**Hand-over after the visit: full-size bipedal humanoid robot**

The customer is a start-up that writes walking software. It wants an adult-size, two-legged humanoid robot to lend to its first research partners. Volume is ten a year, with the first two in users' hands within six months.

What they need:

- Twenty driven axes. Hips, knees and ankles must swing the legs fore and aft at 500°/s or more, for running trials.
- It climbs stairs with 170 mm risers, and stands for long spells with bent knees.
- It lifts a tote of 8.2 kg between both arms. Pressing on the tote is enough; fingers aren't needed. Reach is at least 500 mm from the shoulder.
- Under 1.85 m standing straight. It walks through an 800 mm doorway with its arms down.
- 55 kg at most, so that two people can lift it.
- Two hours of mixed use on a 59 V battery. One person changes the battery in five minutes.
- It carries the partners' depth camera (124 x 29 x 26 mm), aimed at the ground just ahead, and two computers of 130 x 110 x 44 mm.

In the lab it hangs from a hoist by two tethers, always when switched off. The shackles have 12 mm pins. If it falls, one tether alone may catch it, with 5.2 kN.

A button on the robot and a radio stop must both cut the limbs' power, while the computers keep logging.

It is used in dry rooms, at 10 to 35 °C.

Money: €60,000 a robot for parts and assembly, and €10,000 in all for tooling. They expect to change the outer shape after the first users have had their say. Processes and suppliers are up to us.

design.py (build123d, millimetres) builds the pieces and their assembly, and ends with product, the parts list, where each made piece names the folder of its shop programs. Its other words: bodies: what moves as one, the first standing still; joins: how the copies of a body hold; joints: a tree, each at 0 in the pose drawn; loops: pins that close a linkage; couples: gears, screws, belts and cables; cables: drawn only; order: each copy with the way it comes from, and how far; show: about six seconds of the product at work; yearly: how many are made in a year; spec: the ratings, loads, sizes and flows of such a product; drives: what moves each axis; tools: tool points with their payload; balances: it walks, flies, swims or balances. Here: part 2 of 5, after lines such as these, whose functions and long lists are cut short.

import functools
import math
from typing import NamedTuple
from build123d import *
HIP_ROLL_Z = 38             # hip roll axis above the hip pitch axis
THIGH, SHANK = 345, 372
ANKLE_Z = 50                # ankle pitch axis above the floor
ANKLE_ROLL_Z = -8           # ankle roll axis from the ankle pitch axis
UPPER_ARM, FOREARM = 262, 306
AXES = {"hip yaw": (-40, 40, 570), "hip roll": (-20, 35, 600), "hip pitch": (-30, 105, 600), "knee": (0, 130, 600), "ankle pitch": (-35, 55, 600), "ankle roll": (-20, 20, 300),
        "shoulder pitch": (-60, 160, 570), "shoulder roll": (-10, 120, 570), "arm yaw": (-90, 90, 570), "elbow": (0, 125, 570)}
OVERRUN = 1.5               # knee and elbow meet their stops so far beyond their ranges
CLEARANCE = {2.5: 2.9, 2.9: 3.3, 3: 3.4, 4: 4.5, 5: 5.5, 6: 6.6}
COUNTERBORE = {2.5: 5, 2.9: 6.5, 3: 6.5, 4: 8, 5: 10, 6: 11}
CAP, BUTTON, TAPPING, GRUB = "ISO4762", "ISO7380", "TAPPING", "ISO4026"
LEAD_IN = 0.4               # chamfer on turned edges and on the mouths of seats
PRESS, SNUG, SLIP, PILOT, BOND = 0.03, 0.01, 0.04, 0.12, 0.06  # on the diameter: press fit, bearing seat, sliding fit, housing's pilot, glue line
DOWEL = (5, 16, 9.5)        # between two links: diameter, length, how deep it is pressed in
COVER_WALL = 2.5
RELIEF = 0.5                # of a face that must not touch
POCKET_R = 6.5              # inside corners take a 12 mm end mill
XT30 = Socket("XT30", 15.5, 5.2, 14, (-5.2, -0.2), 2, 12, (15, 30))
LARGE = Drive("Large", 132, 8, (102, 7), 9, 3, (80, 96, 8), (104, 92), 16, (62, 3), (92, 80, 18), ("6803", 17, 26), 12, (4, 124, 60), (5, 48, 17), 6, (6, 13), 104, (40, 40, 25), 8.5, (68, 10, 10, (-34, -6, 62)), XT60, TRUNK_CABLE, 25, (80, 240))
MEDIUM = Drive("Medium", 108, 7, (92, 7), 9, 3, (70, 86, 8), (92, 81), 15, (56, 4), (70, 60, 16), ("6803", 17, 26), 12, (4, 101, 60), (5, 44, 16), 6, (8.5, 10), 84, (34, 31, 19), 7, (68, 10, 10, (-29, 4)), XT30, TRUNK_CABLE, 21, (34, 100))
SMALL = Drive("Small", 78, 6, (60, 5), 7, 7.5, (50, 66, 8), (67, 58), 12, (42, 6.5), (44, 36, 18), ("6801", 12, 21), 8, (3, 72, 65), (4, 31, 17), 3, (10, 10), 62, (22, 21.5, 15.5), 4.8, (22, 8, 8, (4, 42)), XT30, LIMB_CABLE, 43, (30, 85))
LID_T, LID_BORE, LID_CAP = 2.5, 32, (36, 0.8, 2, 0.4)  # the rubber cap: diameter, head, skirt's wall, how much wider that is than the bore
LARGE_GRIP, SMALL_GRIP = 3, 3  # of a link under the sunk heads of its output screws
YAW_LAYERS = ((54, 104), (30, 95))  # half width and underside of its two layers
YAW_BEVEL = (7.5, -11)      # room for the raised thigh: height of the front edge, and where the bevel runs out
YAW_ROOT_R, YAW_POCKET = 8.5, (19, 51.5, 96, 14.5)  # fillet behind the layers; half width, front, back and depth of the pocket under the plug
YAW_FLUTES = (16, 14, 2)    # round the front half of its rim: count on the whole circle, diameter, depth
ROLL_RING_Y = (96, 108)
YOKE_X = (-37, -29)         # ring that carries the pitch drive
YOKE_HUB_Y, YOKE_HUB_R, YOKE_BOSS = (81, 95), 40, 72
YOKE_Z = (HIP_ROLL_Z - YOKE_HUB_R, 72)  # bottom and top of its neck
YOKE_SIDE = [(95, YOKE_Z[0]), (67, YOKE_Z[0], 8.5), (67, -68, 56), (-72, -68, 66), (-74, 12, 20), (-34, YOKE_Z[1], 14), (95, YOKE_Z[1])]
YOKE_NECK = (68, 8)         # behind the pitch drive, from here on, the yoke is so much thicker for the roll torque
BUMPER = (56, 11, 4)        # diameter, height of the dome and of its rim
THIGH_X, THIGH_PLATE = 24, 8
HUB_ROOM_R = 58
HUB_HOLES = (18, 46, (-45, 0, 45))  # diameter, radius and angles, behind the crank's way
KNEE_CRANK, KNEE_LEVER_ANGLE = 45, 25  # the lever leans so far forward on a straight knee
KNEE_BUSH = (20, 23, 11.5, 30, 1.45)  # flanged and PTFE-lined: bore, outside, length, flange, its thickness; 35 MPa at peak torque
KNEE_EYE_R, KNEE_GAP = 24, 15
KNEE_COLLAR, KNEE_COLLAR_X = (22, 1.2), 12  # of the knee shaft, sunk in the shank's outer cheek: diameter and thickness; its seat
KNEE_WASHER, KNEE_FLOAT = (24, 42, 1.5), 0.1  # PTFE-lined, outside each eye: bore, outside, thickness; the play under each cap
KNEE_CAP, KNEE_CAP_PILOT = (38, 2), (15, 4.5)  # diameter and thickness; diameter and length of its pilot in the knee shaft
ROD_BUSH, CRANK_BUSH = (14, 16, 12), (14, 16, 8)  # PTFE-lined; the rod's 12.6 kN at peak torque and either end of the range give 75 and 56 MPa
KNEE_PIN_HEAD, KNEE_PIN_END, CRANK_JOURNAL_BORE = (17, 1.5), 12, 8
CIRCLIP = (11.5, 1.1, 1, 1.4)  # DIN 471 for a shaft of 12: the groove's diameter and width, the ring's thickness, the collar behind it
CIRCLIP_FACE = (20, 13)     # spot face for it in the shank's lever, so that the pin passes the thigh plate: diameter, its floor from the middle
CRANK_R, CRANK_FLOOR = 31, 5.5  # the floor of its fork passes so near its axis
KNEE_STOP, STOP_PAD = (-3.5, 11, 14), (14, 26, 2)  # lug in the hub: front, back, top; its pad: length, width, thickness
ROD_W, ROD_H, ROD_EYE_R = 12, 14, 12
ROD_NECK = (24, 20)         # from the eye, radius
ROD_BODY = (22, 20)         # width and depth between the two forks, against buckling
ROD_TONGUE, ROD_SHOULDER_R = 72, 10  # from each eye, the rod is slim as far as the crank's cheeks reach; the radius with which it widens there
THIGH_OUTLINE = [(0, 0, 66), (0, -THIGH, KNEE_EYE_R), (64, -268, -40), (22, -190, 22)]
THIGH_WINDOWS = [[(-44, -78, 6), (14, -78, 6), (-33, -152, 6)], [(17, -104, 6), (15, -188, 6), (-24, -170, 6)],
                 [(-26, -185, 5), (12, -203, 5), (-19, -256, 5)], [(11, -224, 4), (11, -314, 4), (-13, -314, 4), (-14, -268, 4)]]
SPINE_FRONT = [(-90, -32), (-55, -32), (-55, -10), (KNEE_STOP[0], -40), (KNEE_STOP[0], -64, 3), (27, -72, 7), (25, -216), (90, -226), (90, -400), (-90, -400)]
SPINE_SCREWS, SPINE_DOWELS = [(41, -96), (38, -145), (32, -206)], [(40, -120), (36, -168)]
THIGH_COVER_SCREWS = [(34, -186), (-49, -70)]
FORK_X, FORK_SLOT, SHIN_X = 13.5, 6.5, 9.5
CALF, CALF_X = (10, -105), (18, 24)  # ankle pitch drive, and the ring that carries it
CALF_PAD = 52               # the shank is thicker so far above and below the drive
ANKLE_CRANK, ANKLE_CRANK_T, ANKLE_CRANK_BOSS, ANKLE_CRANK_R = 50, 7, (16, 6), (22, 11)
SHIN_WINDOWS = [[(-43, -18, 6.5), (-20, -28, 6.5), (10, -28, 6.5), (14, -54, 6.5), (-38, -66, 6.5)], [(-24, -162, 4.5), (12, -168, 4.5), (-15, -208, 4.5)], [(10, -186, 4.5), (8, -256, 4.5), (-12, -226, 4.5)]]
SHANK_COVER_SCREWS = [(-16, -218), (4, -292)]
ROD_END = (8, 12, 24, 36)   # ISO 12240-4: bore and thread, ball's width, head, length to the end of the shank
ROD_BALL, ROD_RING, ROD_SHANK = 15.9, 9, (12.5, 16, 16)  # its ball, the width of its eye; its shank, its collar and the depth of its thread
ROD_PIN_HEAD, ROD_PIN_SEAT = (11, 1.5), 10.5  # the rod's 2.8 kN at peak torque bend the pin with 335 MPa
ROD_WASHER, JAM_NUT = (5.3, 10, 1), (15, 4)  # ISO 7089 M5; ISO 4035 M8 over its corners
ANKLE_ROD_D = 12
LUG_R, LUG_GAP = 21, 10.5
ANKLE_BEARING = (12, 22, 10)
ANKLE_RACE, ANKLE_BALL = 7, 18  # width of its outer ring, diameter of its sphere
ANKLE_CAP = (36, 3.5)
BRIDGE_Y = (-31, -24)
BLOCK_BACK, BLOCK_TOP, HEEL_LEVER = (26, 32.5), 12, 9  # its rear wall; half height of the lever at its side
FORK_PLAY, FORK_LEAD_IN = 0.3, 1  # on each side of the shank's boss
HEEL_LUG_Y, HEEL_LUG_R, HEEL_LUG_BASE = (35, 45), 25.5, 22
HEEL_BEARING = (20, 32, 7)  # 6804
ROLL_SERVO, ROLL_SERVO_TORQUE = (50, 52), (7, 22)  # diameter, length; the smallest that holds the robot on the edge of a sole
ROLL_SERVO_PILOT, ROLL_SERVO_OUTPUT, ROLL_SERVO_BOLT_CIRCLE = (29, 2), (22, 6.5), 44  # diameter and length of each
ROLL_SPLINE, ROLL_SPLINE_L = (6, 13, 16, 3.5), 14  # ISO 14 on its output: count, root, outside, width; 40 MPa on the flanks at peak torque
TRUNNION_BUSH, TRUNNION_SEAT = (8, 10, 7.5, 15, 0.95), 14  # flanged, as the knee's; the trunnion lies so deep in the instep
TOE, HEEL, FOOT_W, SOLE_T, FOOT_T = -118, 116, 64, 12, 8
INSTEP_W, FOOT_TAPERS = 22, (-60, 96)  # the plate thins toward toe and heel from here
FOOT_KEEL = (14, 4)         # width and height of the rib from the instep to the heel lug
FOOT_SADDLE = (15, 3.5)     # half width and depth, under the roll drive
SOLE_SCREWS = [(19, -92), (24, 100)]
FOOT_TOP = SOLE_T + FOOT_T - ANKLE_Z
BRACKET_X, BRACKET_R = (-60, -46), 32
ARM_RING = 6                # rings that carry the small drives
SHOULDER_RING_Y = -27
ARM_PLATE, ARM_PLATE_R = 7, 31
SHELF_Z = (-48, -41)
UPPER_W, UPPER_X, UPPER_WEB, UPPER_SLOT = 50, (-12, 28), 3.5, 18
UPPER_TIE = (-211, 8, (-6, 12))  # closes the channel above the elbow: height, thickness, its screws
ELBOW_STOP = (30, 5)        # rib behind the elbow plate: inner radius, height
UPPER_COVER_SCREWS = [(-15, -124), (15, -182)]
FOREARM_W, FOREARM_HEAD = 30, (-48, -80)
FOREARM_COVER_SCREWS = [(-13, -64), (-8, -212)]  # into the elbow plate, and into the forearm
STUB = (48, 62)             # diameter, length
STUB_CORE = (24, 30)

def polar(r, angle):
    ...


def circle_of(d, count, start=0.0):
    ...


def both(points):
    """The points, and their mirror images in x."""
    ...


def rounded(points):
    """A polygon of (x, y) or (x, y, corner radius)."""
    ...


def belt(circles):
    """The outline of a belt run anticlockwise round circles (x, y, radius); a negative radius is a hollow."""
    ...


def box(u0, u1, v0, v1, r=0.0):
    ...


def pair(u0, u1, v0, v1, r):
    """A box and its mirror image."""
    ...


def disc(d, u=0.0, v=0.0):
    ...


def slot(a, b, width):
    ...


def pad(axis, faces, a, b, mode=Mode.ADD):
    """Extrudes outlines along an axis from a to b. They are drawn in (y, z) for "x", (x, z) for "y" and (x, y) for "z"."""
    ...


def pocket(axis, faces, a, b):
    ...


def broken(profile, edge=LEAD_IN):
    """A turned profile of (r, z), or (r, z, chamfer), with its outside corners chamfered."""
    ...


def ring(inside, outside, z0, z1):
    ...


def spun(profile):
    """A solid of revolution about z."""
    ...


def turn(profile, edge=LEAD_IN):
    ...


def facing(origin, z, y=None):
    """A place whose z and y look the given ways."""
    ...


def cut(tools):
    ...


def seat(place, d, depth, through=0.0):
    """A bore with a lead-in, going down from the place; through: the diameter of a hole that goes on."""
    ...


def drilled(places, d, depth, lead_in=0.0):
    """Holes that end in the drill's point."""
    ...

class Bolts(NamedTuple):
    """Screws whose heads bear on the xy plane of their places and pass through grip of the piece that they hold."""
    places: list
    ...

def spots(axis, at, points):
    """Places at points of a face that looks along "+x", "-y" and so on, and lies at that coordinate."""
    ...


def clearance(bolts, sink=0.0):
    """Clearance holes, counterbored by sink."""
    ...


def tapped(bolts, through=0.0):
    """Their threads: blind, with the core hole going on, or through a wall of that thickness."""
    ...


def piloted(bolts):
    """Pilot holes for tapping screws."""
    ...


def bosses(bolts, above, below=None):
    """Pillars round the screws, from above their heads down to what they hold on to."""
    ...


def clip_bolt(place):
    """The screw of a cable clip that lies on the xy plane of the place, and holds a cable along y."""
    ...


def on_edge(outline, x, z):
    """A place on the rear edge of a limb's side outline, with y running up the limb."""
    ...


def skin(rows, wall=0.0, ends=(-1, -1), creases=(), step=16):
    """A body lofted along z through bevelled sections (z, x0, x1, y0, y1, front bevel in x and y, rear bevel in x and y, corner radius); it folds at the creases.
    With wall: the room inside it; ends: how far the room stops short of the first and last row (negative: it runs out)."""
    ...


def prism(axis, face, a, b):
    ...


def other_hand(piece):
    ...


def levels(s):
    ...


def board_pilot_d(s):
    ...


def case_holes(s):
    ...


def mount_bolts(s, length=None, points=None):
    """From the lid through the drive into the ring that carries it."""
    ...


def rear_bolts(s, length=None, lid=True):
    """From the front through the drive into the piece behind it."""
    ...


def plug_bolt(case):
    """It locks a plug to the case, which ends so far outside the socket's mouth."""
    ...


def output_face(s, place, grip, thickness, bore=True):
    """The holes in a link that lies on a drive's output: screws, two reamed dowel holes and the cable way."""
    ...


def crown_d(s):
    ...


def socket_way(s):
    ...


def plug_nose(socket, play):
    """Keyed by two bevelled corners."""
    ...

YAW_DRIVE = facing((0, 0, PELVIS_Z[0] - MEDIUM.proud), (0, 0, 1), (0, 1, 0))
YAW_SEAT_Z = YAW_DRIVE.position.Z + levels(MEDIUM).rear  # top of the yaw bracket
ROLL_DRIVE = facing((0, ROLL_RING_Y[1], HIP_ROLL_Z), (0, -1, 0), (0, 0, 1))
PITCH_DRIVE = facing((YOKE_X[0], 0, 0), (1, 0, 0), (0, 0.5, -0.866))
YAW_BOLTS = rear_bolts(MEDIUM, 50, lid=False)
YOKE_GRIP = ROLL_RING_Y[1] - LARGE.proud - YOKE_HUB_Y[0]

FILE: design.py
def make_yaw_bracket():
    """It is the yaw drive's lid as well, and runs back and down to the ring of the roll drive."""
    (wide, upper), (narrow, lower), (front, back) = *YAW_LAYERS, ROLL_RING_Y
    r, room, root, (count, flute, deep) = MEDIUM.d / 2, board_pilot_d(MEDIUM), YAW_ROOT_R, YAW_FLUTES
    step = rounded([(-r - 5, upper), (front - root, upper, 6.5), (front - root, lower - 5), (-r - 5, lower - 5)])
    with BuildPart() as part:
        pad("x", rounded([(-r, YAW_SEAT_Z), (-r, YAW_SEAT_Z - YAW_BEVEL[0]), (YAW_BEVEL[1], lower), (front, lower, root), (front, -40), (back, -40), (back, YAW_SEAT_Z)]), -70, 70)
        pocket("x", step, narrow, 70)
        pocket("x", step, -70, -narrow)
        pocket("z", box(-80, 80, -60, front - root) - rounded([(-wide, -r, wide - 1), (wide, -r, wide - 1), (wide, back), (-wide, back)]), -40, YAW_SEAT_Z)
        pocket("y", box(-80, 80, -50, 120) - belt([(0, HIP_ROLL_Z, LARGE.d / 2), (wide - 4, YAW_SEAT_Z - 4, 4), (4 - wide, YAW_SEAT_Z - 4, 4)]), front - root, back)
        pocket("z", [disc(flute, *p) for p in circle_of(MEDIUM.d + flute - 2 * deep, count, 180 / count) if p[1] < 0], lower, YAW_SEAT_Z)
        seat(ROLL_DRIVE * Rot(180, 0, 0), LARGE.nose[0], back - front + root)
        bolts = mount_bolts(LARGE).moved(ROLL_DRIVE)
        tapped(bolts._replace(places=[p for p in bolts.places if p.position.Z > lower - root]))
        tapped(bolts._replace(places=[p for p in bolts.places if p.position.Z <= lower - root]), through=back - front)
        seat(Pos(0, 0, YAW_SEAT_Z), room, MEDIUM.lid[1])
        pocket("z", disc(LID_BORE), YAW_SEAT_Z - MEDIUM.lid[1] - LID_T, YAW_SEAT_Z)  # for the encoder's hub
        pocket("z", disc(MEDIUM.tube_d + 1), lower, YAW_SEAT_Z)
        pocket("z", socket_way(MEDIUM) & box(-30, 30, 0, 70), YAW_SEAT_Z - MEDIUM.lid[1], YAW_SEAT_Z)
        pocket("z", box(-YAW_POCKET[0], *YAW_POCKET[:3], POCKET_R), YAW_SEAT_Z - YAW_POCKET[3], YAW_SEAT_Z)
        bolts = YAW_BOLTS.moved(YAW_DRIVE)
        over_rib = [p for p in bolts.places if p.position.Y > narrow]
        tapped(bolts._replace(places=over_rib))
        tapped(bolts._replace(places=[p for p in bolts.places if p.position.Y <= narrow]), through=YAW_SEAT_Z - upper + 0.5)
    return part.part


@functools.cache
def make_roll_yoke_left():
    (inner, outer), (front, back) = YOKE_X, YOKE_HUB_Y
    face = ROLL_RING_Y[1] - LARGE.proud
    with BuildPart() as part:
        pad("x", rounded(YOKE_SIDE), inner, outer)
        pad("x", rounded(YOKE_SIDE) & box(YOKE_NECK[0], back, -70, 80), inner - YOKE_NECK[1], inner)
        pad("y", belt([(0, HIP_ROLL_Z, YOKE_HUB_R), (outer, YOKE_Z[1], 0), (outer, YOKE_Z[0], 0)]), front, back)
        pad("y", disc(YOKE_BOSS, 0, HIP_ROLL_Z), back, face)
        output_face(LARGE, ROLL_DRIVE * Rot(0, 0, 90), YOKE_GRIP, face - front)
        seat(PITCH_DRIVE * Rot(180, 0, 0), LARGE.nose[0], outer - inner)
        tapped(mount_bolts(LARGE).moved(PITCH_DRIVE), through=outer - inner)
    return part.part


def make_roll_yoke_right():
    return other_hand(make_roll_yoke_left())


def make_bumper():
    """The grey dome on the pitch drive's lid, where the two hip drums come nearest. Its spigot closes the lid's bore."""
    (d, high, rim), spigot = BUMPER, LID_BORE / 2 - 0.25
    with BuildPart() as part:
        with BuildSketch(Plane.XZ) as sketch:
            add(rounded([(0, -LID_T), (spigot, -LID_T), (spigot, 0), (d / 2, 0), (d / 2, rim, 4), (d / 4, high, 45), (0, high)]))
        revolve(sketch.sketch, Axis.Z)
    return part.part


# ================================================================ thigh and knee
PITCH_OUTPUT = facing((-THIGH_X - LARGE.proud, 0, 0), (1, 0, 0), (0, 0, 1))
KNEE_DRIVE = facing((THIGH_X, 0, 0), (-1, 0, 0), (0, 1, 0))
THIGH_INSIDE = THIGH_X - THIGH_PLATE
OVER_ROD = [p for p in case_holes(LARGE) if (KNEE_DRIVE * Pos(*p)).position.Y < 0 and (KNEE_DRIVE * Pos(*p)).position.Z < 0]
KNEE_SHORT_BOLTS = mount_bolts(LARGE, points=OVER_ROD).moved(KNEE_DRIVE)
KNEE_LONG_BOLTS = mount_bolts(LARGE, 70, [p for p in case_holes(LARGE) if p not in OVER_ROD]).moved(KNEE_DRIVE)._replace(grip=THIGH_PLATE - levels(LARGE).rim)
SPINE_BOLTS = Bolts(spots("+x", THIGH_X - 5, SPINE_SCREWS), 5, 12, THIGH_PLATE - 5)
THIGH_COVER_BOLTS = Bolts(spots("+x", THIGH_X + 10, THIGH_COVER_SCREWS), 4, 16, 10, BUTTON).paired()
LEG_FUSE_AT = on_edge(belt(THIGH_OUTLINE), -9, -158)
KNEE_END = THIGH_X + KNEE_WASHER[2] + KNEE_FLOAT
KNEE_CAP_BOLT = Bolts(spots("+z", KNEE_END + KNEE_CAP[1] - 3.5, [(0, 0)]), 6, 16, KNEE_CAP[1] + KNEE_CAP_PILOT[1] + RELIEF - 3.5, BUTTON)
LEVER = polar(KNEE_CRANK, 90 + KNEE_LEVER_ANGLE)
STOP_ANGLE = 90 + KNEE_LEVER_ANGLE - OVERRUN - math.degrees(math.acos((CRANK_R - ROD_EYE_R) / KNEE_CRANK))  # the crank's flank looks this way at the upper stop; the lower is its mirror image
STOP_FACE = CRANK_R + STOP_PAD[2]


def thigh_side(way):
    """What the two sides of the thigh share: the trussed plate, and the eye with the knee bush's seat."""
    pad("x", belt(THIGH_OUTLINE), way * THIGH_INSIDE, way * THIGH_X)
    pad("x", disc(2 * KNEE_EYE_R - 3, 0, -THIGH), way * KNEE_GAP, way * THIGH_INSIDE)
    pocket("x", [rounded(w) for w in THIGH_WINDOWS], way * THIGH_INSIDE, way * THIGH_X)
    seat(facing((way * KNEE_GAP, 0, -THIGH), (-way, 0, 0)), KNEE_BUSH[1], THIGH_X - KNEE_GAP)


def crank_room():
    """The hub's hollow, less the two lugs that stop the crank."""
    (front, back, _), (along, up) = KNEE_STOP, polar(1, STOP_ANGLE)
    lobes = [(disc(2 * HUB_ROOM_R) & box(*ends, -70, 70)).face() for ends in ((-70, front), (back, 70))]
    between = rounded([(y, way * (STOP_FACE - along * y) / up) for y, way in ((front - 1, -1), (back + 1, -1), (back + 1, 1), (front - 1, 1))])
    return [between, *(lobe.fillet_2d(4.5, [v for v in lobe.vertices() if abs(v.Y) > CRANK_R]) for lobe in lobes)]


@functools.cache
def make_thigh_frame_left():
    d, r, angles = HUB_HOLES
    with BuildPart() as part:
        pad("x", belt(THIGH_OUTLINE) - rounded(SPINE_FRONT) + (disc(2 * HUB_ROOM_R) & box(KNEE_STOP[0], 70, -70, 70)), -THIGH_INSIDE, THIGH_INSIDE)  # hub and spine
        pocket("x", crank_room(), -THIGH_INSIDE, THIGH_INSIDE)
        pocket("x", disc(2 * HUB_ROOM_R), KNEE_STOP[2], THIGH_INSIDE)
        thigh_side(-1)
        output_face(LARGE, PITCH_OUTPUT, LARGE_GRIP, THIGH_PLATE, bore=False)
        seat(facing((-THIGH_INSIDE, 0, 0), (1, 0, 0)), CRANK_BUSH[1], THIGH_PLATE)
        pocket("x", [disc(d, *polar(r, a)) for a in angles], -THIGH_X, -THIGH_INSIDE)
        tapped(KNEE_LONG_BOLTS)
        tapped(SPINE_BOLTS)
        tapped(clip_bolt(LEG_FUSE_AT))
        drilled(spots("+x", THIGH_INSIDE, SPINE_DOWELS), DOWEL[0], DOWEL[2] + 2.5, LEAD_IN)
        tapped(THIGH_COVER_BOLTS._replace(places=THIGH_COVER_BOLTS.places[2:3]))
        tapped(THIGH_COVER_BOLTS._replace(places=THIGH_COVER_BOLTS.places[3:]), through=THIGH_PLATE)
    return part.part


def make_thigh_frame_right():
    return other_hand(make_thigh_frame_left())


@functools.cache
def make_thigh_plate_left():
    with BuildPart() as part:
        thigh_side(1)
        seat(KNEE_DRIVE * Rot(180, 0, 0), LARGE.nose[0], THIGH_PLATE)
        clearance(KNEE_LONG_BOLTS)
        tapped(KNEE_SHORT_BOLTS, through=THIGH_PLATE)
        clearance(SPINE_BOLTS, 5)
        for face in spots("-x", THIGH_INSIDE, SPINE_DOWELS):
            seat(face, DOWEL[0], THIGH_PLATE)
        tapped(THIGH_COVER_BOLTS._replace(places=THIGH_COVER_BOLTS.places[:2]), through=THIGH_PLATE)
    return part.part


def make_thigh_plate_right():
    return other_hand(make_thigh_plate_left())


def crank_floors():
    """The floor of the crank's fork is a blunt wedge, whose sides lie along the rod at its nearest; so it serves both legs."""
    apex = CRANK_FLOOR / math.sin(math.radians(KNEE_LEVER_ANGLE))
    return [[(x, apex + y) for x, y in (polar(r, 90 + way * KNEE_LEVER_ANGLE) for r in (-45, 45))] for way in (1, -1)]


def make_knee_crank():
    """A fork on the knee drive's output, with a journal of its own in the thigh frame"""
    face, top = LARGE.proud, THIGH_X + FORK_X
    (right, _), (left_end, _) = floors = crank_floors()
    apex = tuple((a + b) / 2 for a, b in zip(*floors[0]))
    with BuildPart() as part:
        pad("z", belt([(0, 0, CRANK_R), (0, KNEE_CRANK, ROD_EYE_R)]), face, top)
        pocket("z", box(-40, 40, -40, 70) - rounded([left_end, (0, -60), right, apex]), THIGH_X - FORK_SLOT, THIGH_X + FORK_SLOT)
        output_face(LARGE, Location(), LARGE_GRIP, top - face, bore=False)
        seat(Pos(0, 0, top), CRANK_BUSH[0], top - face)
        seat(Pos(0, KNEE_CRANK, top), ROD_BUSH[0], FORK_X)
        seat(Pos(0, KNEE_CRANK, face) * Rot(180, 0, 0), KNEE_PIN_END, THIGH_X - face)
    return part.part


def make_knee_rod():
    """From the crank's pin down to the lever's: a stout body, with a slim tongue in each fork. It fits either way round."""
    (neck, r), (wide, deep), shoulder = ROD_NECK, ROD_BODY, ROD_TONGUE + ROD_SHOULDER_R
    flank = [(ROD_H / 2 + r, -neck, -r), (ROD_H / 2 + r, ROD_SHOULDER_R - ROD_TONGUE, -r), (deep / 2 - r, -shoulder, r)]
    end = [*flank[::-1], (0, 0, ROD_EYE_R), *((-y, z, radius) for y, z, radius in flank)]
    with BuildPart() as part:
        pad("x", belt([*end, *((-y, -THIGH - z, radius) for y, z, radius in end)]), -wide / 2, wide / 2)
        for z in (0, -THIGH):
            pocket("y", pair(ROD_W / 2, 40, z - shoulder, z + shoulder, ROD_SHOULDER_R), -20, 20)
            seat(facing((ROD_W / 2, 0, z), (1, 0, 0)), ROD_BUSH[1], ROD_W)
    return part.part


def crank_pin_profile():
    """Pressed into both cheeks of the crank, with the bush's track between them. Its head runs 1 from the thigh frame, which keeps it in."""
    (d, t), end, track, tight = KNEE_PIN_HEAD, (KNEE_PIN_END + PRESS) / 2, (ROD_BUSH[0] - SLIP) / 2, (ROD_BUSH[0] + PRESS) / 2
    return [(0, -FORK_X), (end, -FORK_X), (end, 0.3 - FORK_SLOT), (track, 0.3 - FORK_SLOT), (track, FORK_SLOT), (tight, FORK_SLOT), (tight, FORK_X), (d / 2, FORK_X), (d / 2, FORK_X + t), (0, FORK_X + t)]


def knee_pin_profile():
    """The same in the shank's lever, which swings into the open; so it is longer, for a circlip."""
    end = CIRCLIP_FACE[1] + CIRCLIP[1] + CIRCLIP[3]
    return [(r, -end if z == -FORK_X else z) for r, z in crank_pin_profile()]


def crank_journal_profile():
    """Pressed through both cheeks of the crank; its end runs in the thigh frame's bush."""
    bore, tight, track = CRANK_JOURNAL_BORE / 2, (CRANK_BUSH[0] + PRESS) / 2, (CRANK_BUSH[0] - SLIP) / 2
    start, step, end = LARGE.proud + 0.5, THIGH_X + FORK_X, 2 * THIGH_X - 0.5
    return [(bore, start), (tight, start), (tight, step), (track, step), (track, end), (bore, end)]

def knee_shaft_profile():
    """Pressed into the shank up to its collar, with a journal at each end, and in that a bore for the cap's pilot."""
    tight, free, (collar, thick), stop = (KNEE_BUSH[0] + PRESS) / 2, (KNEE_BUSH[0] - SLIP) / 2, KNEE_COLLAR, KNEE_COLLAR_X
    bore, floor, start = KNEE_CAP_PILOT[0] / 2, KNEE_END - KNEE_CAP_PILOT[1] - RELIEF, RELIEF - FORK_X
    return [(0, -floor), (bore, -floor), (bore, -KNEE_END), (free, -KNEE_END), (free, start), (tight, start), (tight, stop), (collar / 2, stop), (collar / 2, stop + thick),
            (free, stop + thick), (free, KNEE_END), (bore, KNEE_END), (bore, floor), (0, floor)]


def knee_cap_profile():
    """One is screwed hard on each end of the knee shaft, which so ties the thigh's two cheeks together."""
    (d, t), pilot, floor, hole, recess = KNEE_CAP, (KNEE_CAP_PILOT[0] - SLIP) / 2, KNEE_END - KNEE_CAP_PILOT[1], CLEARANCE[6] / 2, COUNTERBORE[6] / 2
    head = KNEE_CAP_BOLT.places[0].position.Z
    return [(hole, floor), (pilot, floor), (pilot, KNEE_END), (d / 2, KNEE_END), (d / 2, KNEE_END + t), (recess, KNEE_END + t), (recess, head), (hole, head)]


def make_crank_pin():
    with BuildPart() as part:
        turn(crank_pin_profile())
    return part.part


def make_knee_pin():
    with BuildPart() as part:
        turn(knee_pin_profile())
        pocket("z", disc(ROD_BUSH[0]) - disc(CIRCLIP[0]), -CIRCLIP_FACE[1] - CIRCLIP[1], -CIRCLIP_FACE[1])
    return part.part


def make_circlip():
    """As it sits in its groove; the lugs for the pliers look along -y."""
    groove, _, thick, _ = CIRCLIP
    lugs = both([polar(groove / 2 + 1.7, -72)])
    with BuildPart() as part:
        pad("z", disc(groove + 2.8, 0, 0.4) + [disc(3.6, *p) for p in lugs], 0, thick)
        pocket("z", [disc(groove), *(disc(1.7, *p) for p in lugs)], 0, thick)
        pocket("z", box(-0.6, 0.6, -groove, 0), 0, thick)
    return part.part


def make_knee_cap():
    with BuildPart() as part:
        turn(knee_cap_profile())
    return part.part


def make_crank_journal():
    with BuildPart() as part:
        turn(crank_journal_profile())
    return part.part


def make_knee_shaft():
    with BuildPart() as part:
        turn(knee_shaft_profile())
        tapped(KNEE_CAP_BOLT)
        tapped(KNEE_CAP_BOLT.moved(Rot(180, 0, 0)))
    return part.part


def make_stop_pad():
    length, wide, thick = STOP_PAD
    with BuildPart() as part:
        pad("z", box(-wide / 2, wide / 2, -length / 2, length / 2, 1), 0, thick)
    return part.part


# ================================================================ shank
ANKLE_DRIVE = facing((CALF_X[0], *CALF), (1, 0, 0), (0, 0.5, 0.866))
SHANK_COVER_BOLTS = Bolts(spots("+x", SHIN_X + 5, SHANK_COVER_SCREWS), 3, 10, 5, BUTTON).paired()
SHANK_OUTLINE = [(*LEVER, 12), (-45, 2, 9), (-21, -96, 25), (-319, -262, -300), (0, -SHANK, 11), (43, -172, -26), (*CALF, SMALL.d / 2), (42, -48, -20), (0, 0, 19)]
SHANK_CLIP = on_edge(belt(SHANK_OUTLINE), 4, -274)
FORK_FLOOR = [(-50, 50), (40, -25)]
ROD_X = CALF_X[0] + SMALL.proud + ANKLE_CRANK_T + ANKLE_CRANK_BOSS[1]  # the rod ends' balls bear here


@functools.cache
def make_shank_left():
    calf_top, calf_bottom = CALF[1] + CALF_PAD, CALF[1] - CALF_PAD
    outline = belt(SHANK_OUTLINE)
    with BuildPart() as part:
        pad("x", outline, -SHIN_X, SHIN_X)
        pad("x", outline & box(-80, 80, calf_bottom, 80), -FORK_X, FORK_X)
        pad("x", outline & box(-80, 80, calf_bottom, calf_top), FORK_X, CALF_X[1])
        pocket("x", slot(CALF, (80, CALF[1]), SMALL.d + 3), -FORK_X, CALF_X[0])
        pocket("x", [rounded(w) for w in SHIN_WINDOWS], -FORK_X, CALF_X[1])
        pad("x", disc(ANKLE_BEARING[0] + 3.5, 0, -SHANK), -LUG_GAP, LUG_GAP)
        pocket("x", rounded([*FORK_FLOOR, (FORK_FLOOR[1][0], 80), (FORK_FLOOR[0][0], 80)]), -FORK_SLOT, FORK_SLOT)  # the rod's fork
        seat(ANKLE_DRIVE * Rot(180, 0, 0), SMALL.nose[0], CALF_X[1] - CALF_X[0])
        tapped(mount_bolts(SMALL).moved(ANKLE_DRIVE), through=CALF_X[1] - CALF_X[0])
        pocket("x", disc(KNEE_COLLAR[0] + 1), KNEE_COLLAR_X, FORK_X)
        pocket("x", disc(CIRCLIP_FACE[0], *LEVER), CIRCLIP_FACE[1], FORK_X)
        for way, pin, cheek, shaft in ((1, KNEE_PIN_END, CIRCLIP_FACE[1], KNEE_COLLAR_X), (-1, ROD_BUSH[0], FORK_X, FORK_X)):
            for d, half, at in ((KNEE_BUSH[0], shaft, (0, 0)), (pin, cheek, LEVER), (ANKLE_BEARING[0], LUG_GAP, (0, -SHANK))):
                seat(facing((way * half, *at), (way, 0, 0)), d, half)
        tapped(SHANK_COVER_BOLTS._replace(places=SHANK_COVER_BOLTS.places[:2]), through=2 * SHIN_X)
        tapped(clip_bolt(SHANK_CLIP))
    return part.part


def make_shank_right():
    return other_hand(make_shank_left())


CRANK_BOSS = Pos(0, ANKLE_CRANK, ROD_X - CALF_X[0])
ROD_PIN_END = ROD_END[1] - 0.3  # it stops short, so that the washer clamps the ball
ROD_PIN_BOLT = Bolts(spots("+z", ROD_END[1] + ROD_WASHER[2], [(0, 0)]), 5, 8, ROD_END[1] + ROD_WASHER[2] - ROD_PIN_END, BUTTON)


def rod_pin_profile():
    """Pressed in from behind up to its head, with z = 0 at the boss. The rod end's ball sits on its plain shank, and the screw only keeps it there."""
    (d, t), tight, free = ROD_PIN_HEAD, (ROD_END[0] + PRESS) / 2, (ROD_END[0] - SNUG) / 2
    return [(0, -ROD_PIN_SEAT - t), (d / 2, -ROD_PIN_SEAT - t), (d / 2, -ROD_PIN_SEAT), (tight, -ROD_PIN_SEAT), (tight, 0), (free, 0), (free, ROD_PIN_END), (0, ROD_PIN_END)]


def make_rod_pin():
    with BuildPart() as part:
        turn(rod_pin_profile())
        tapped(ROD_PIN_BOLT)
    return part.part


def rod_pin_seat(boss):
    seat(boss * Pos(0, 0, -ROD_PIN_SEAT) * Rot(180, 0, 0), ROD_END[0], ROD_PIN_SEAT)


def make_ankle_crank():
    back, top = SMALL.proud, CRANK_BOSS.position.Z
    with BuildPart() as part:
        pad("z", belt([(0, 0, ANKLE_CRANK_R[0]), (0, ANKLE_CRANK, ANKLE_CRANK_R[1])]), back, back + ANKLE_CRANK_T)
        pad("z", disc(ANKLE_CRANK_BOSS[0], 0, ANKLE_CRANK), back, top)  # bears on the rod end's ball
        output_face(SMALL, Location(), SMALL_GRIP, ANKLE_CRANK_T)
        pocket("z", disc(ROD_PIN_HEAD[0] + 2, 0, ANKLE_CRANK), back, top - ROD_PIN_SEAT)
        rod_pin_seat(CRANK_BOSS)
    return part.part


ANKLE_ROD = math.hypot(CALF[0], SHANK + CALF[1])
ANKLE_ROD_LEAN = math.degrees(math.atan2(CALF[0], SHANK + CALF[1]))
ROD_THREAD, ROD_TIP = 19, ANKLE_ROD / 2 - ROD_END[3] + 13


def ankle_rod_profile():
    """Threaded M8 at both ends, and set by half turns of a rod end; it lies about its middle."""
    end, r, thread, shoulder = ROD_TIP, ANKLE_ROD_D / 2, ROD_END[0] / 2, ROD_TIP - ROD_THREAD - 2.5
    return [(0, -end), (thread, -end, 0.9), (thread, -shoulder), (r, -shoulder), (r, shoulder), (thread, shoulder), (thread, end, 0.9), (0, end)]


def make_ankle_rod():
    with BuildPart() as part:
        turn(ankle_rod_profile())
    return part.part


def make_rod_end():
    """The eye lies about z, and the shank with its female thread along -y."""
    (bore, _, head, length), (shank, collar, deep) = ROD_END, ROD_SHANK
    neck = [(0, head / 2 - 2), (ROD_RING / 2 - 0.4, head / 2 - 2), (ROD_RING / 2 - 0.2, head / 2 + 1), (shank / 2, head / 2 + 5)]
    with BuildPart() as part:
        pad("z", disc(head), -ROD_RING / 2, ROD_RING / 2)
        add(Rot(90, 0, 0) * spun([*neck, (shank / 2, length - 6.5), (collar / 2, length - 5), (collar / 2, length), (bore / 2, length), (bore / 2, length - deep), (0, length - deep)]))
        Sphere((ROD_BALL + SLIP) / 2, rotation=(0, 0, 90), mode=Mode.SUBTRACT)
    return part.part


def make_rod_ball():
    with BuildPart() as part:
        Sphere(ROD_BALL / 2)
        pad("z", disc(ROD_END[2]) - disc(ROD_END[0]), -ROD_END[1] / 2, ROD_END[1] / 2, Mode.INTERSECT)
    return part.part


def make_jam_nut():
    with BuildPart() as part:
        pad("z", rounded(circle_of(JAM_NUT[0], 6)) - disc(ROD_END[0]), 0, JAM_NUT[1])
    return part.part


# ================================================================ ankle and foot
ROLL_AXIS = facing((0, 0, ANKLE_ROLL_Z), (0, 1, 0), (0, 0, 1))
HEEL_BOSS = facing((ROD_X, ANKLE_CRANK, 0), (1, 0, 0))
FORK_CHEEK = LUG_GAP + FORK_PLAY
FORK_BEVELS = [[(way * FORK_CHEEK, way * y, LUG_R - FORK_LEAD_IN) for y in (-BLOCK_TOP, BLOCK_TOP)] for way in (1, -1)]  # the lower edges of its lead-ins
BOSS_END = HEEL_LUG_Y[0] + HEEL_BEARING[2]
SERVO_BOLTS = Bolts([ROLL_AXIS * place for place in spots("-z", HEEL_LUG_Y[0], circle_of(ROLL_SERVO_BOLT_CIRCLE, 6)[:4])], 3, 16, HEEL_LUG_Y[1] - HEEL_LUG_Y[0], BUTTON)
SERVO_NECK = 3              # its socket lies so deep in its case
SERVO_MOUTH = ROLL_AXIS * Pos(0, ROLL_SERVO[0] / 2 - SERVO_NECK, HEEL_LUG_Y[1] + 30)
HEEL_LUG_BOLTS = Bolts(spots("-z", FOOT_TOP - 4, both([(17, sum(HEEL_LUG_Y) / 2)])), 4, 10, 4)
HEEL_DOWELS, HEEL_DOWEL = both([(8.5, sum(HEEL_LUG_Y) / 2)]), (5, 12)
PULL_HOLE = 4.2  # in the sole, for the pulling screw; its rim keeps the dowel from dropping out, and stretches when that is drawn
PULL_THREAD = Bolts(spots("-z", 0, [(0, 0)]), 3, 5, 0)  # in the dowel's lower end
SOLE_BOLTS = Bolts(spots("+z", FOOT_TOP - FOOT_T + 3, both(SOLE_SCREWS)), 2.9, 9.5, 3, TAPPING)
ANKLE_RING = LUG_GAP + ANKLE_BEARING[2]
ANKLE_PIN, CAP_SEAT = ANKLE_RING - 0.3, LUG_R + 2  # the pin stops short, so that the cap clamps the ring
CAP_BOLT = Bolts(spots("+z", CAP_SEAT, [(0, 0)]), 4, 10, CAP_SEAT - ANKLE_PIN, BUTTON)
TOE_LUG_Y = BRIDGE_Y[0] - 1
FOOT_OUTLINE = [(-FOOT_W / 2, HEEL, 16), (-FOOT_W / 2, FOOT_TAPERS[0], 100), (-26, TOE, 20), (26, TOE, 20), (FOOT_W / 2, FOOT_TAPERS[0], 100), (FOOT_W / 2, HEEL, 16)]


def spline(play=0.0):
    """The section of the roll drive's shaft, which is centred by its flanks."""
    count, root, outside, wide = ROLL_SPLINE
    teeth = [Rot(0, 0, k * 360 / count) * box(0, outside, (play - wide) / 2, (wide - play) / 2) for k in range(count)]
    return Pos(0, ANKLE_ROLL_Z) * (disc(root - 5 * play) + [tooth & disc(outside - 5 * play) for tooth in teeth]).face()


@functools.cache
def make_ankle_block_left(broached=True):
    """A fork for the shank, with the splined boss that the roll drive turns on behind it, and the heel lever at its side."""
    (fork, back), front, half, inner = BLOCK_BACK, BRIDGE_Y[0], HEEL_LEVER, ROD_X - ROD_PIN_SEAT
    with BuildPart() as part:
        pad("x", rounded([(front, -LUG_R, 3), (back, -LUG_R), (back, BLOCK_TOP), (20, BLOCK_TOP, 6), (12, LUG_R, 14), (-14, LUG_R, 16), (-24, -1, 5.5), (front, -1, 2)]), -LUG_R, LUG_R)
        pad("z", rounded([(LUG_R - 1, fork - 12), (LUG_R, fork - 12), (LUG_R, fork - 6, 3.5), (ROD_X - 1, fork, 4), (ROD_X - 1, ANKLE_CRANK + half), (inner, ANKLE_CRANK + half),
                          (inner, back), (LUG_R - 1, back)]), -half, half)
        pad("x", disc(ANKLE_CRANK_BOSS[0], ANKLE_CRANK), ROD_X - 1, ROD_X)  # bears on the rod end's ball
        pocket("x", box(ANKLE_CRANK, 70, -20, 20) - disc(2 * half, ANKLE_CRANK), LUG_R, ROD_X)
        pad("y", disc(HEEL_BEARING[0] + 3, 0, ANKLE_ROLL_Z), back, HEEL_LUG_Y[0])  # bears on the inner ring
        pad("y", disc(HEEL_BEARING[0] + SNUG, 0, ANKLE_ROLL_Z), back, BOSS_END)
        pocket("z", box(-FORK_CHEEK, FORK_CHEEK, BRIDGE_Y[1], fork, 3.5), -LUG_R, LUG_R)
        pocket("y", rounded(both([(FORK_CHEEK, LUG_R - FORK_LEAD_IN), (FORK_CHEEK + FORK_LEAD_IN, LUG_R)])), -BLOCK_TOP, BLOCK_TOP)
        for way in (1, -1):
            seat(facing((way * LUG_R, 0, 0), (way, 0, 0)), ANKLE_BEARING[1] - 2 * SNUG, LUG_R - LUG_GAP - (ANKLE_BEARING[2] - ANKLE_RACE) / 2, through=ANKLE_BALL + 1)
        seat(facing((0, front, ANKLE_ROLL_Z), (0, -1, 0)), TRUNNION_BUSH[1], BRIDGE_Y[1] - front)
        seat(ROLL_AXIS * Pos(0, 0, BOSS_END), ROLL_SPLINE[1], BOSS_END - fork + 1)
        rod_pin_seat(HEEL_BOSS)
        if broached:
            pocket("y", spline(), fork - 1, BOSS_END)
    return part.part


def make_ankle_block_right(broached=True):
    return other_hand(make_ankle_block_left(broached))


def make_ankle_bearing(outer):
    bore, outside, width = ANKLE_BEARING
    with BuildPart() as part:
        turn(ring(bore, outside, (width - ANKLE_RACE) / 2, (width + ANKLE_RACE) / 2) if outer else ring(bore, outside, 0, width), 0.3)
        with Locations((0, 0, width / 2)):
            Sphere(ANKLE_BALL / 2 + (SLIP / 2 if outer else 0), mode=Mode.SUBTRACT if outer else Mode.INTERSECT)
    return part.part


def ankle_pin_profile():
    """Pressed into the shank in its middle, with a bearing's seat at each end."""
    tight, snug, half = (ANKLE_BEARING[0] + PRESS) / 2, (ANKLE_BEARING[0] + 0.8 * SNUG) / 2, LUG_GAP - RELIEF
    right = [(tight, half), (snug, half), (snug, ANKLE_PIN), (0, ANKLE_PIN)]
    return [(r, -z) for r, z in right[::-1]] + right


def make_ankle_pin():
    with BuildPart() as part:
        turn(ankle_pin_profile())
        tapped(CAP_BOLT)
        tapped(CAP_BOLT.moved(Rot(180, 0, 0)))
    return part.part


def ankle_cap_profile():
    """Its nose clamps the bearing's inner ring."""
    (d, t), face, hole = ANKLE_CAP, LUG_R + 0.5, CLEARANCE[4] / 2
    nose = ANKLE_BEARING[0] / 2 + 1.75
    return [(hole, ANKLE_RING), (nose, ANKLE_RING), (nose, face), (d / 2, face), (d / 2, face + t, 1), (4.5, face + t), (4.5, CAP_SEAT), (hole, CAP_SEAT)]


def trunnion_profile():
    """From the instep's face, into which it is pressed, back through the bush."""
    r, length = TRUNNION_BUSH[0] / 2, TRUNNION_BUSH[2]
    return [(0, -TRUNNION_SEAT), (r + PRESS / 2, -TRUNNION_SEAT), (r + PRESS / 2, -0.4), (r - SLIP / 2, 0), (r - SLIP / 2, length), (0, length)]


def make_ankle_cap():
    with BuildPart() as part:
        turn(ankle_cap_profile())
    return part.part


def make_trunnion():
    with BuildPart() as part:
        turn(trunnion_profile())
    return part.part


def make_servo_case():
    """It stands on the foot, behind the heel lug."""
    (d, length), (pilot, high), (output, deep), face = ROLL_SERVO, ROLL_SERVO_PILOT, ROLL_SERVO_OUTPUT, HEEL_LUG_Y[1]
    floor, bore, pilot = BOSS_END + 0.6 + deep, output / 2 + 0.05, (pilot - SLIP) / 2
    with BuildPart() as part:
        add(ROLL_AXIS * spun(broken([(0, floor), (bore, floor), (bore, face - high), (pilot, face - high), (pilot, face), (d / 2, face), (d / 2, face + length, 2), (0, face + length)])))
        cut([SERVO_MOUTH * prism("y", box(-XT30.w / 2 - 0.3, XT30.w / 2 + 0.3, -0.3, XT30.h + 0.3, 1), 0, SERVO_NECK), SERVO_MOUTH * prism("y", plug_nose(XT30, 0), -XT30.deep / 2, 0)])
        tapped(SERVO_BOLTS, through=8)
        tapped(plug_bolt(SERVO_NECK).moved(SERVO_MOUTH), through=7)
    return part.part


def make_servo_output():
    """Only its splines touch the ankle block, so it bears the torque and none of the weight. They are crowned, as the foot flexes; drawn straight"""
    (d, deep), outside, face = ROLL_SERVO_OUTPUT, ROLL_SPLINE[2], BOSS_END + RELIEF
    with BuildPart() as part:
        pad("y", spline(SLIP / 2), face - ROLL_SPLINE_L, face)
        add(ROLL_AXIS * spun(broken([(0, face - ROLL_SPLINE_L), (outside / 2, face - ROLL_SPLINE_L, 1), (outside / 2, face), (0, face)])), mode=Mode.INTERSECT)
        add(ROLL_AXIS * spun(broken(ring(0, d, face, face + deep))))
    return part.part


def make_pull_dowel():
    """DIN 7979 D; its air flat is left off"""
    with BuildPart() as part:
        turn(ring(0, HEEL_DOWEL[0], 0, HEEL_DOWEL[1]))
        tapped(PULL_THREAD)
    return part.part


def make_heel_lug():
    """It carries the foot's rear bearing, and the roll drive on its pilot."""
    (front, back), half, shoulder = HEEL_LUG_Y, HEEL_LUG_BASE, ROLL_SERVO_PILOT[0]
    with BuildPart() as part:
        pad("y", belt([(0, ANKLE_ROLL_Z, HEEL_LUG_R), (-half, FOOT_TOP, 0), (half, FOOT_TOP, 0)]), front, back)
        seat(ROLL_AXIS * Pos(0, 0, front) * Rot(180, 0, 0), HEEL_BEARING[1] - 2 * SNUG, HEEL_BEARING[2])
        seat(ROLL_AXIS * Pos(0, 0, back), shoulder, back - front)
        clearance(SERVO_BOLTS)
        tapped(HEEL_LUG_BOLTS)
        drilled(spots("-z", FOOT_TOP, HEEL_DOWELS), HEEL_DOWEL[0], HEEL_DOWEL[1] - FOOT_T + 1, LEAD_IN)
    return part.part


def make_foot():
    bottom, lug_top, (half, deep), (keel, high) = FOOT_TOP - FOOT_T, ANKLE_ROLL_Z + 8, FOOT_SADDLE, FOOT_KEEL
    with BuildPart() as part:
        pad("x", rounded([(TOE, bottom), (HEEL, bottom), (HEEL, bottom + 4), (FOOT_TAPERS[1], FOOT_TOP), (FOOT_TAPERS[0], FOOT_TOP), (TOE, bottom + 3)]), -FOOT_W / 2, FOOT_W / 2)
        pad("x", rounded([(TOE + 14, bottom + 1), (TOE_LUG_Y, bottom + 1), (TOE_LUG_Y, lug_top, 2), (TOE_LUG_Y - 17, lug_top, 5), (TOE_LUG_Y - 28, -20, 12)]), -INSTEP_W / 2, INSTEP_W / 2)
        pad("z", rounded(both([(INSTEP_W / 2, TOE_LUG_Y - 1), (INSTEP_W / 2, TOE_LUG_Y), (keel / 2, TOE_LUG_Y, 3.2), (keel / 2, HEEL_LUG_Y[0] - RELIEF)])), FOOT_TOP, FOOT_TOP + high)
        pad("z", rounded(FOOT_OUTLINE), bottom, lug_top, Mode.INTERSECT)
        pocket("z", box(-half, half, HEEL_LUG_Y[1] - 0.2, HEEL + 10, 3.2), FOOT_TOP - deep, FOOT_TOP)
        drilled(spots("+y", TOE_LUG_Y, [(0, ANKLE_ROLL_Z)]), TRUNNION_BUSH[0], TRUNNION_SEAT + 1, LEAD_IN)
        clearance(HEEL_LUG_BOLTS, 4)
        for face in spots("-z", bottom, HEEL_DOWELS):
            seat(face, HEEL_DOWEL[0], FOOT_T)
        clearance(SOLE_BOLTS, FOOT_T)
    return part.part


def make_sole():
    """It is bonded on, and four screws keep its ends from peeling. The heel lug's screws and dowels are drawn through it, so the foot comes off with its sole on."""
    with BuildPart() as part:
        pad("z", rounded(FOOT_OUTLINE), 0, SOLE_T)
        pocket("z", [disc(COUNTERBORE[4] + 1, *tuple(place.position)[:2]) for place in HEEL_LUG_BOLTS.places], 0, SOLE_T)
        pocket("z", [disc(PULL_HOLE, *p) for p in HEEL_DOWELS], 0, SOLE_T)
        piloted(SOLE_BOLTS.moved(Pos(0, 0, ANKLE_Z)))
    return part.part


# ================================================================ leg covers
THIGH_ROWS = [(-38, -41, 41, -77, 120, 15, 12, 5, 5, 6), (-120, -43, 43, -87, 120, 15, 16, 5, 5, 6), (-195, -42, 42, -88, 120, 14, 19, 5, 5, 6),
              (-280, -34, 34, -67, 120, 10, 24, 5, 5, 6), (-345, -31.5, 31.5, -50, 120, 7, 20, 5, 5, 6), (-375, -31, 31, -44, 120, 6, 18, 5, 5, 6)]
THIGH_CREASE = (-195,)
THIGH_COVER_SIDE = [(-120, -43), (-65, -43, 6), (-44, -84, 50), (22, -90, 6), (26, -110, 12), (82, -124, 14), (74, -188, 10), (9, -228, 6), (8, -322, 20),
                    (20, -362, 14), (-16, -372, 18), (-27, -341, 4), (-120, -341)]
KNEE_SLOT = (18, -283)
THIGH_SHOULDERS = (21, -50)  # its top edge steps down beside the hub, so far out and to this height


def make_thigh_cover():
    """Open at the back; both legs take the same."""
    with BuildPart() as part:
        add(skin(THIGH_ROWS, creases=THIGH_CREASE))
        cut([skin(THIGH_ROWS, COVER_WALL, creases=THIGH_CREASE) - bosses(THIGH_COVER_BOLTS, 20)])
        pad("x", rounded(THIGH_COVER_SIDE), -60, 60, Mode.INTERSECT)
        pocket("y", [box(-KNEE_SLOT[0], KNEE_SLOT[0], -380, KNEE_SLOT[1], 3), *pair(THIGH_SHOULDERS[0], 60, THIGH_SHOULDERS[1], 0, 3)], -100, -20)
        clearance(THIGH_COVER_BOLTS, 20)
    return part.part


SHANK_ROWS = [(33, -17, 17, -46, 60, 2, 2, 4, 4, 2), (3, -17.3, 17.3, -59, 60, 2, 2, 4, 4, 2), (-22, -25, 25, -61, 60, 7, 10, 4, 4, 5), (-70, -34, 36, -59, 60, 12, 16, 4, 4, 6),
              (-122, -34, 37, -52, 60, 12, 16, 4, 4, 6), (-146, -31, 36, -46, 60, 10, 14, 4, 4, 6), (-178, -24, 25, -37, 60, 9, 12, 4, 4, 6), (-250, -19, 19, -26, 60, 7, 9, 4, 4, 5), (-338, -16, 16, -18, 60, 4, 4, 4, 4, 4)]
SHANK_CREASES = (3, -122)
KNEE_WINDOW = (10, 6, 28)
CALF_OPENING = [(-18, -20), (-40, -38, 6), (4, -69, 40), (26, -103), (60, -103), (60, -20)]  # on the outer side, where the drive's ring and the crank show
SHANK_SLIT = 3              # from the lower screw to the rear edge
SHANK_COVER_SIDE = [(-90, 33), (-35, 33), (-31, -2, 10), (-22, -27, 12), (14, -38, 6), (24, -80, 10), (24, -150, 20), (19, -180, 20), (14, -338, 3), (-90, -338)]


@functools.cache
def make_shank_cover_left():
    with BuildPart() as part:
        add(skin(SHANK_ROWS, creases=SHANK_CREASES))
        cut([skin(SHANK_ROWS, COVER_WALL, creases=SHANK_CREASES) - bosses(SHANK_COVER_BOLTS, 20)])
        pad("x", rounded(SHANK_COVER_SIDE), -60, 60, Mode.INTERSECT)
        pocket("x", belt([(*at, SMALL.d / 2 + 2) for at in (CALF, (80, CALF[1]), (80, CALF[1] + 30))]), -60, 0)  # the drive's lid and plug
        pocket("x", rounded(CALF_OPENING), CALF_X[0], 60)
        pocket("y", box(-KNEE_WINDOW[0], KNEE_WINDOW[0], *KNEE_WINDOW[1:], 2), -70, -30)
        for way in (1, -1):
            pocket("x", slot(SHANK_COVER_SCREWS[1], (40, SHANK_COVER_SCREWS[1][1]), SHANK_SLIT), way * (SHIN_X + SHANK_COVER_BOLTS.grip), way * 60)
        clearance(SHANK_COVER_BOLTS, 20)
    return part.part


def make_shank_cover_right():
    return other_hand(make_shank_cover_left())


# ================================================================ arm
SHOULDER_OUTPUT = facing((BRACKET_X[0] - MEDIUM.proud, 0, 0), (1, 0, 0), (0, 1, 0))
SHOULDER_ROLL_DRIVE = facing((0, SHOULDER_RING_Y, 0), (0, -1, 0), (-1, 0, 1))
SHOULDER_ROLL_OUTPUT = facing((0, SHOULDER_RING_Y, 0), (0, -1, 0), (0, 0, 1))
ARM_YAW_Z = SHELF_Z[0] + levels(SMALL).rim
ARM_YAW_DRIVE = facing((0, 0, ARM_YAW_Z), (0, 0, -1), (-1, 0, 0))
ARM_YAW_OUTPUT = facing((0, 0, ARM_YAW_Z), (0, 0, -1), (0, 1, 0))
ELBOW_X = UPPER_X[1] - ARM_RING
ELBOW_DRIVE = facing((ELBOW_X, 0, -UPPER_ARM), (1, 0, 0), (0, 0, 1))
ELBOW_OUTPUT = facing((ELBOW_X, 0, 0), (1, 0, 0), (0, 0, 1))
ELBOW_FACE = ELBOW_X + SMALL.proud
BRACKET_GRIP = BRACKET_X[1] - BRACKET_X[0]
UPPER_TOP = ARM_YAW_Z - SMALL.proud
UPPER_GRIP = 8
UPPER_TIE_BOLTS = [Bolts(spots(axis, way * UPPER_W / 2, [(x, UPPER_TIE[0]) for x in UPPER_TIE[2]]), 3, 10, UPPER_WEB, BUTTON) for axis, way in (("-y", -1), ("+y", 1))]
ELBOW_PLATE = [(0, 0, ARM_PLATE_R - 2), (-10, FOREARM_HEAD[1] + 5, 5), (10, FOREARM_HEAD[1] + 5, 5)]
UPPER_COVER_BOLTS = Bolts(spots("+x", UPPER_X[1] + 6, UPPER_COVER_SCREWS), 3, 10, 6, BUTTON)
FOREARM_BOLTS = Bolts(spots("+x", ELBOW_FACE + 3, [(y, z) for y in (-8, 8) for z in (FOREARM_HEAD[0] - 7, FOREARM_HEAD[1] + 7)]), 4, 12, 3)

FOREARM_COVER_BOLTS = [Bolts(spots("+x", x + grip, [at]), 3, grip + 6, grip, BUTTON) for at, (x, grip) in zip(FOREARM_COVER_SCREWS, ((ELBOW_FACE + ARM_PLATE, 4), (FOREARM_W / 2, 6)))]
COUPLER_AT = Pos(-68, 5, -152) * Rot(0, -30, 0)
WRIST = STUB[1] - FOREARM
STUB_BOLT = Bolts(spots("-z", WRIST - STUB_CORE[1], [(0, 0)]), 6, 40, STUB_CORE[1], BUTTON)


def make_shoulder_bracket():
    """From the pitch output to the ring of the roll drive; turned over, it serves on the right."""
    (inner, outer), back, front = BRACKET_X, SHOULDER_RING_Y, SHOULDER_RING_Y - ARM_RING
    with BuildPart() as part:
        pad("x", belt([(0, 0, BRACKET_R), (front, BRACKET_R, 0), (front, -BRACKET_R, 0)]), inner, outer)
        pad("y", belt([(0, 0, SMALL.d / 2), (outer, BRACKET_R, 0), (outer, -BRACKET_R, 0)]), front, back)
        output_face(MEDIUM, SHOULDER_OUTPUT, BRACKET_GRIP, BRACKET_GRIP)
        seat(SHOULDER_ROLL_DRIVE * Rot(180, 0, 0), SMALL.nose[0], ARM_RING)
        tapped(mount_bolts(SMALL).moved(SHOULDER_ROLL_DRIVE), through=ARM_RING)
    return part.part


def make_arm_yoke():
    """The six-hole plate on the shoulder, with the shelf that the yaw drive hangs from."""
    back, half, (under, top) = SHOULDER_RING_Y - SMALL.proud, ARM_PLATE_R - 4, SHELF_Z
    bolts, sunk = rear_bolts(SMALL).moved(ARM_YAW_DRIVE), levels(SMALL).rim - levels(SMALL).end + 1
    with BuildPart() as part:
        pad("y", belt([(0, 0, ARM_PLATE_R), (-half, top, 0), (-half, under, 0), (half, under, 0), (half, top, 0)]), back - ARM_PLATE, back)
        pad("z", belt([(0, 0, SMALL.d / 2), (-half - 8.5, back, -8.5), (-half, back - ARM_PLATE, 0), (half, back - ARM_PLATE, 0), (half + 8.5, back, -8.5)]), under, top)
        output_face(SMALL, SHOULDER_ROLL_OUTPUT, SMALL_GRIP, ARM_PLATE)
        seat(facing((0, 0, under), (0, 0, -1)), crown_d(SMALL) + 0.4, sunk)
        pocket("z", disc(LID_CAP[0] + 2), under, top)
        pocket("z", [disc(6.5, *p) for p in circle_of(SMALL.case_bolts[1], 2, 90)], under, under + sunk)  # the tie screws' heads
        tapped(bolts._replace(places=[p for p in bolts.places if p.position.Y > back + 3]), through=top - under)
        tapped(bolts._replace(places=[p for p in bolts.places if p.position.Y <= back + 3]))
    return part.part


def elbow_stop():
    """What the elbow plate leaves of a ring, as it swings through its range and the overrun."""
    low, high = AXES["elbow"][0] - OVERRUN, AXES["elbow"][1] + OVERRUN
    rest = disc(SMALL.d) - disc(2 * ELBOW_STOP[0]) - [Rot(0, 0, -low - k * (high - low) / 3) * belt(ELBOW_PLATE) for k in range(4)]
    return Pos(0, -UPPER_ARM) * rest.face()


@functools.cache
def make_upper_arm_left():
    """A slotted channel from the yaw output to the ring of the elbow drive."""
    (inner, outer), half, r = UPPER_X, UPPER_W / 2, SMALL.d / 2
    under, foot = UPPER_TOP - UPPER_GRIP, -UPPER_ARM + r + 3
    slot_ends = (under - 28, foot + 28)
    with BuildPart() as part:
        pad("x", belt([(0, -UPPER_ARM, r), (half + 20, -UPPER_ARM + r, -20), (half, UPPER_TOP, 0), (-half, UPPER_TOP, 0), (-half - 20, -UPPER_ARM + r, -20)]), ELBOW_X, outer)
        pad("x", elbow_stop(), outer, outer + ELBOW_STOP[1])
        pad("x", box(-half, half, foot, UPPER_TOP), inner, ELBOW_X)
        pad("x", box(-half, half, under, UPPER_TOP), -half + 2, inner)
        pocket("x", box(UPPER_WEB - half, half - UPPER_WEB, foot - 20, under, 4.5), inner, ELBOW_X)
        pocket("x", slot((0, slot_ends[0]), (0, slot_ends[1]), UPPER_SLOT), ELBOW_X, outer)
        pocket("y", slot(*(((inner + ELBOW_X) / 2, z) for z in slot_ends), UPPER_SLOT), -half, half)
        output_face(SMALL, ARM_YAW_OUTPUT, UPPER_GRIP, UPPER_GRIP)
        seat(ELBOW_DRIVE * Rot(180, 0, 0), SMALL.nose[0], ARM_RING)
        tapped(mount_bolts(SMALL).moved(ELBOW_DRIVE), through=ARM_RING + ELBOW_STOP[1])
        tapped(UPPER_COVER_BOLTS, through=ARM_RING)
        for bolts in UPPER_TIE_BOLTS:
            clearance(bolts)
    return part.part


def make_upper_arm_right():
    return other_hand(make_upper_arm_left())


def make_upper_arm_tie():
    """It closes the channel, which the yaw drive twists."""
    (z, thick, _), half = UPPER_TIE, UPPER_W / 2 - UPPER_WEB - SLIP
    with BuildPart() as part:
        pad("z", box(UPPER_X[0], ELBOW_X - 3, -half, half, 1), z - thick / 2, z + thick / 2)
        for bolts in UPPER_TIE_BOLTS:
            tapped(bolts)
    return part.part


def either_arm(bolts):
    """A piece that is turned over for the right arm has the cover's thread twice."""
    return bolts._replace(places=bolts.places + [Pos(0, -2 * p.position.Y, 0) * p for p in bolts.places])
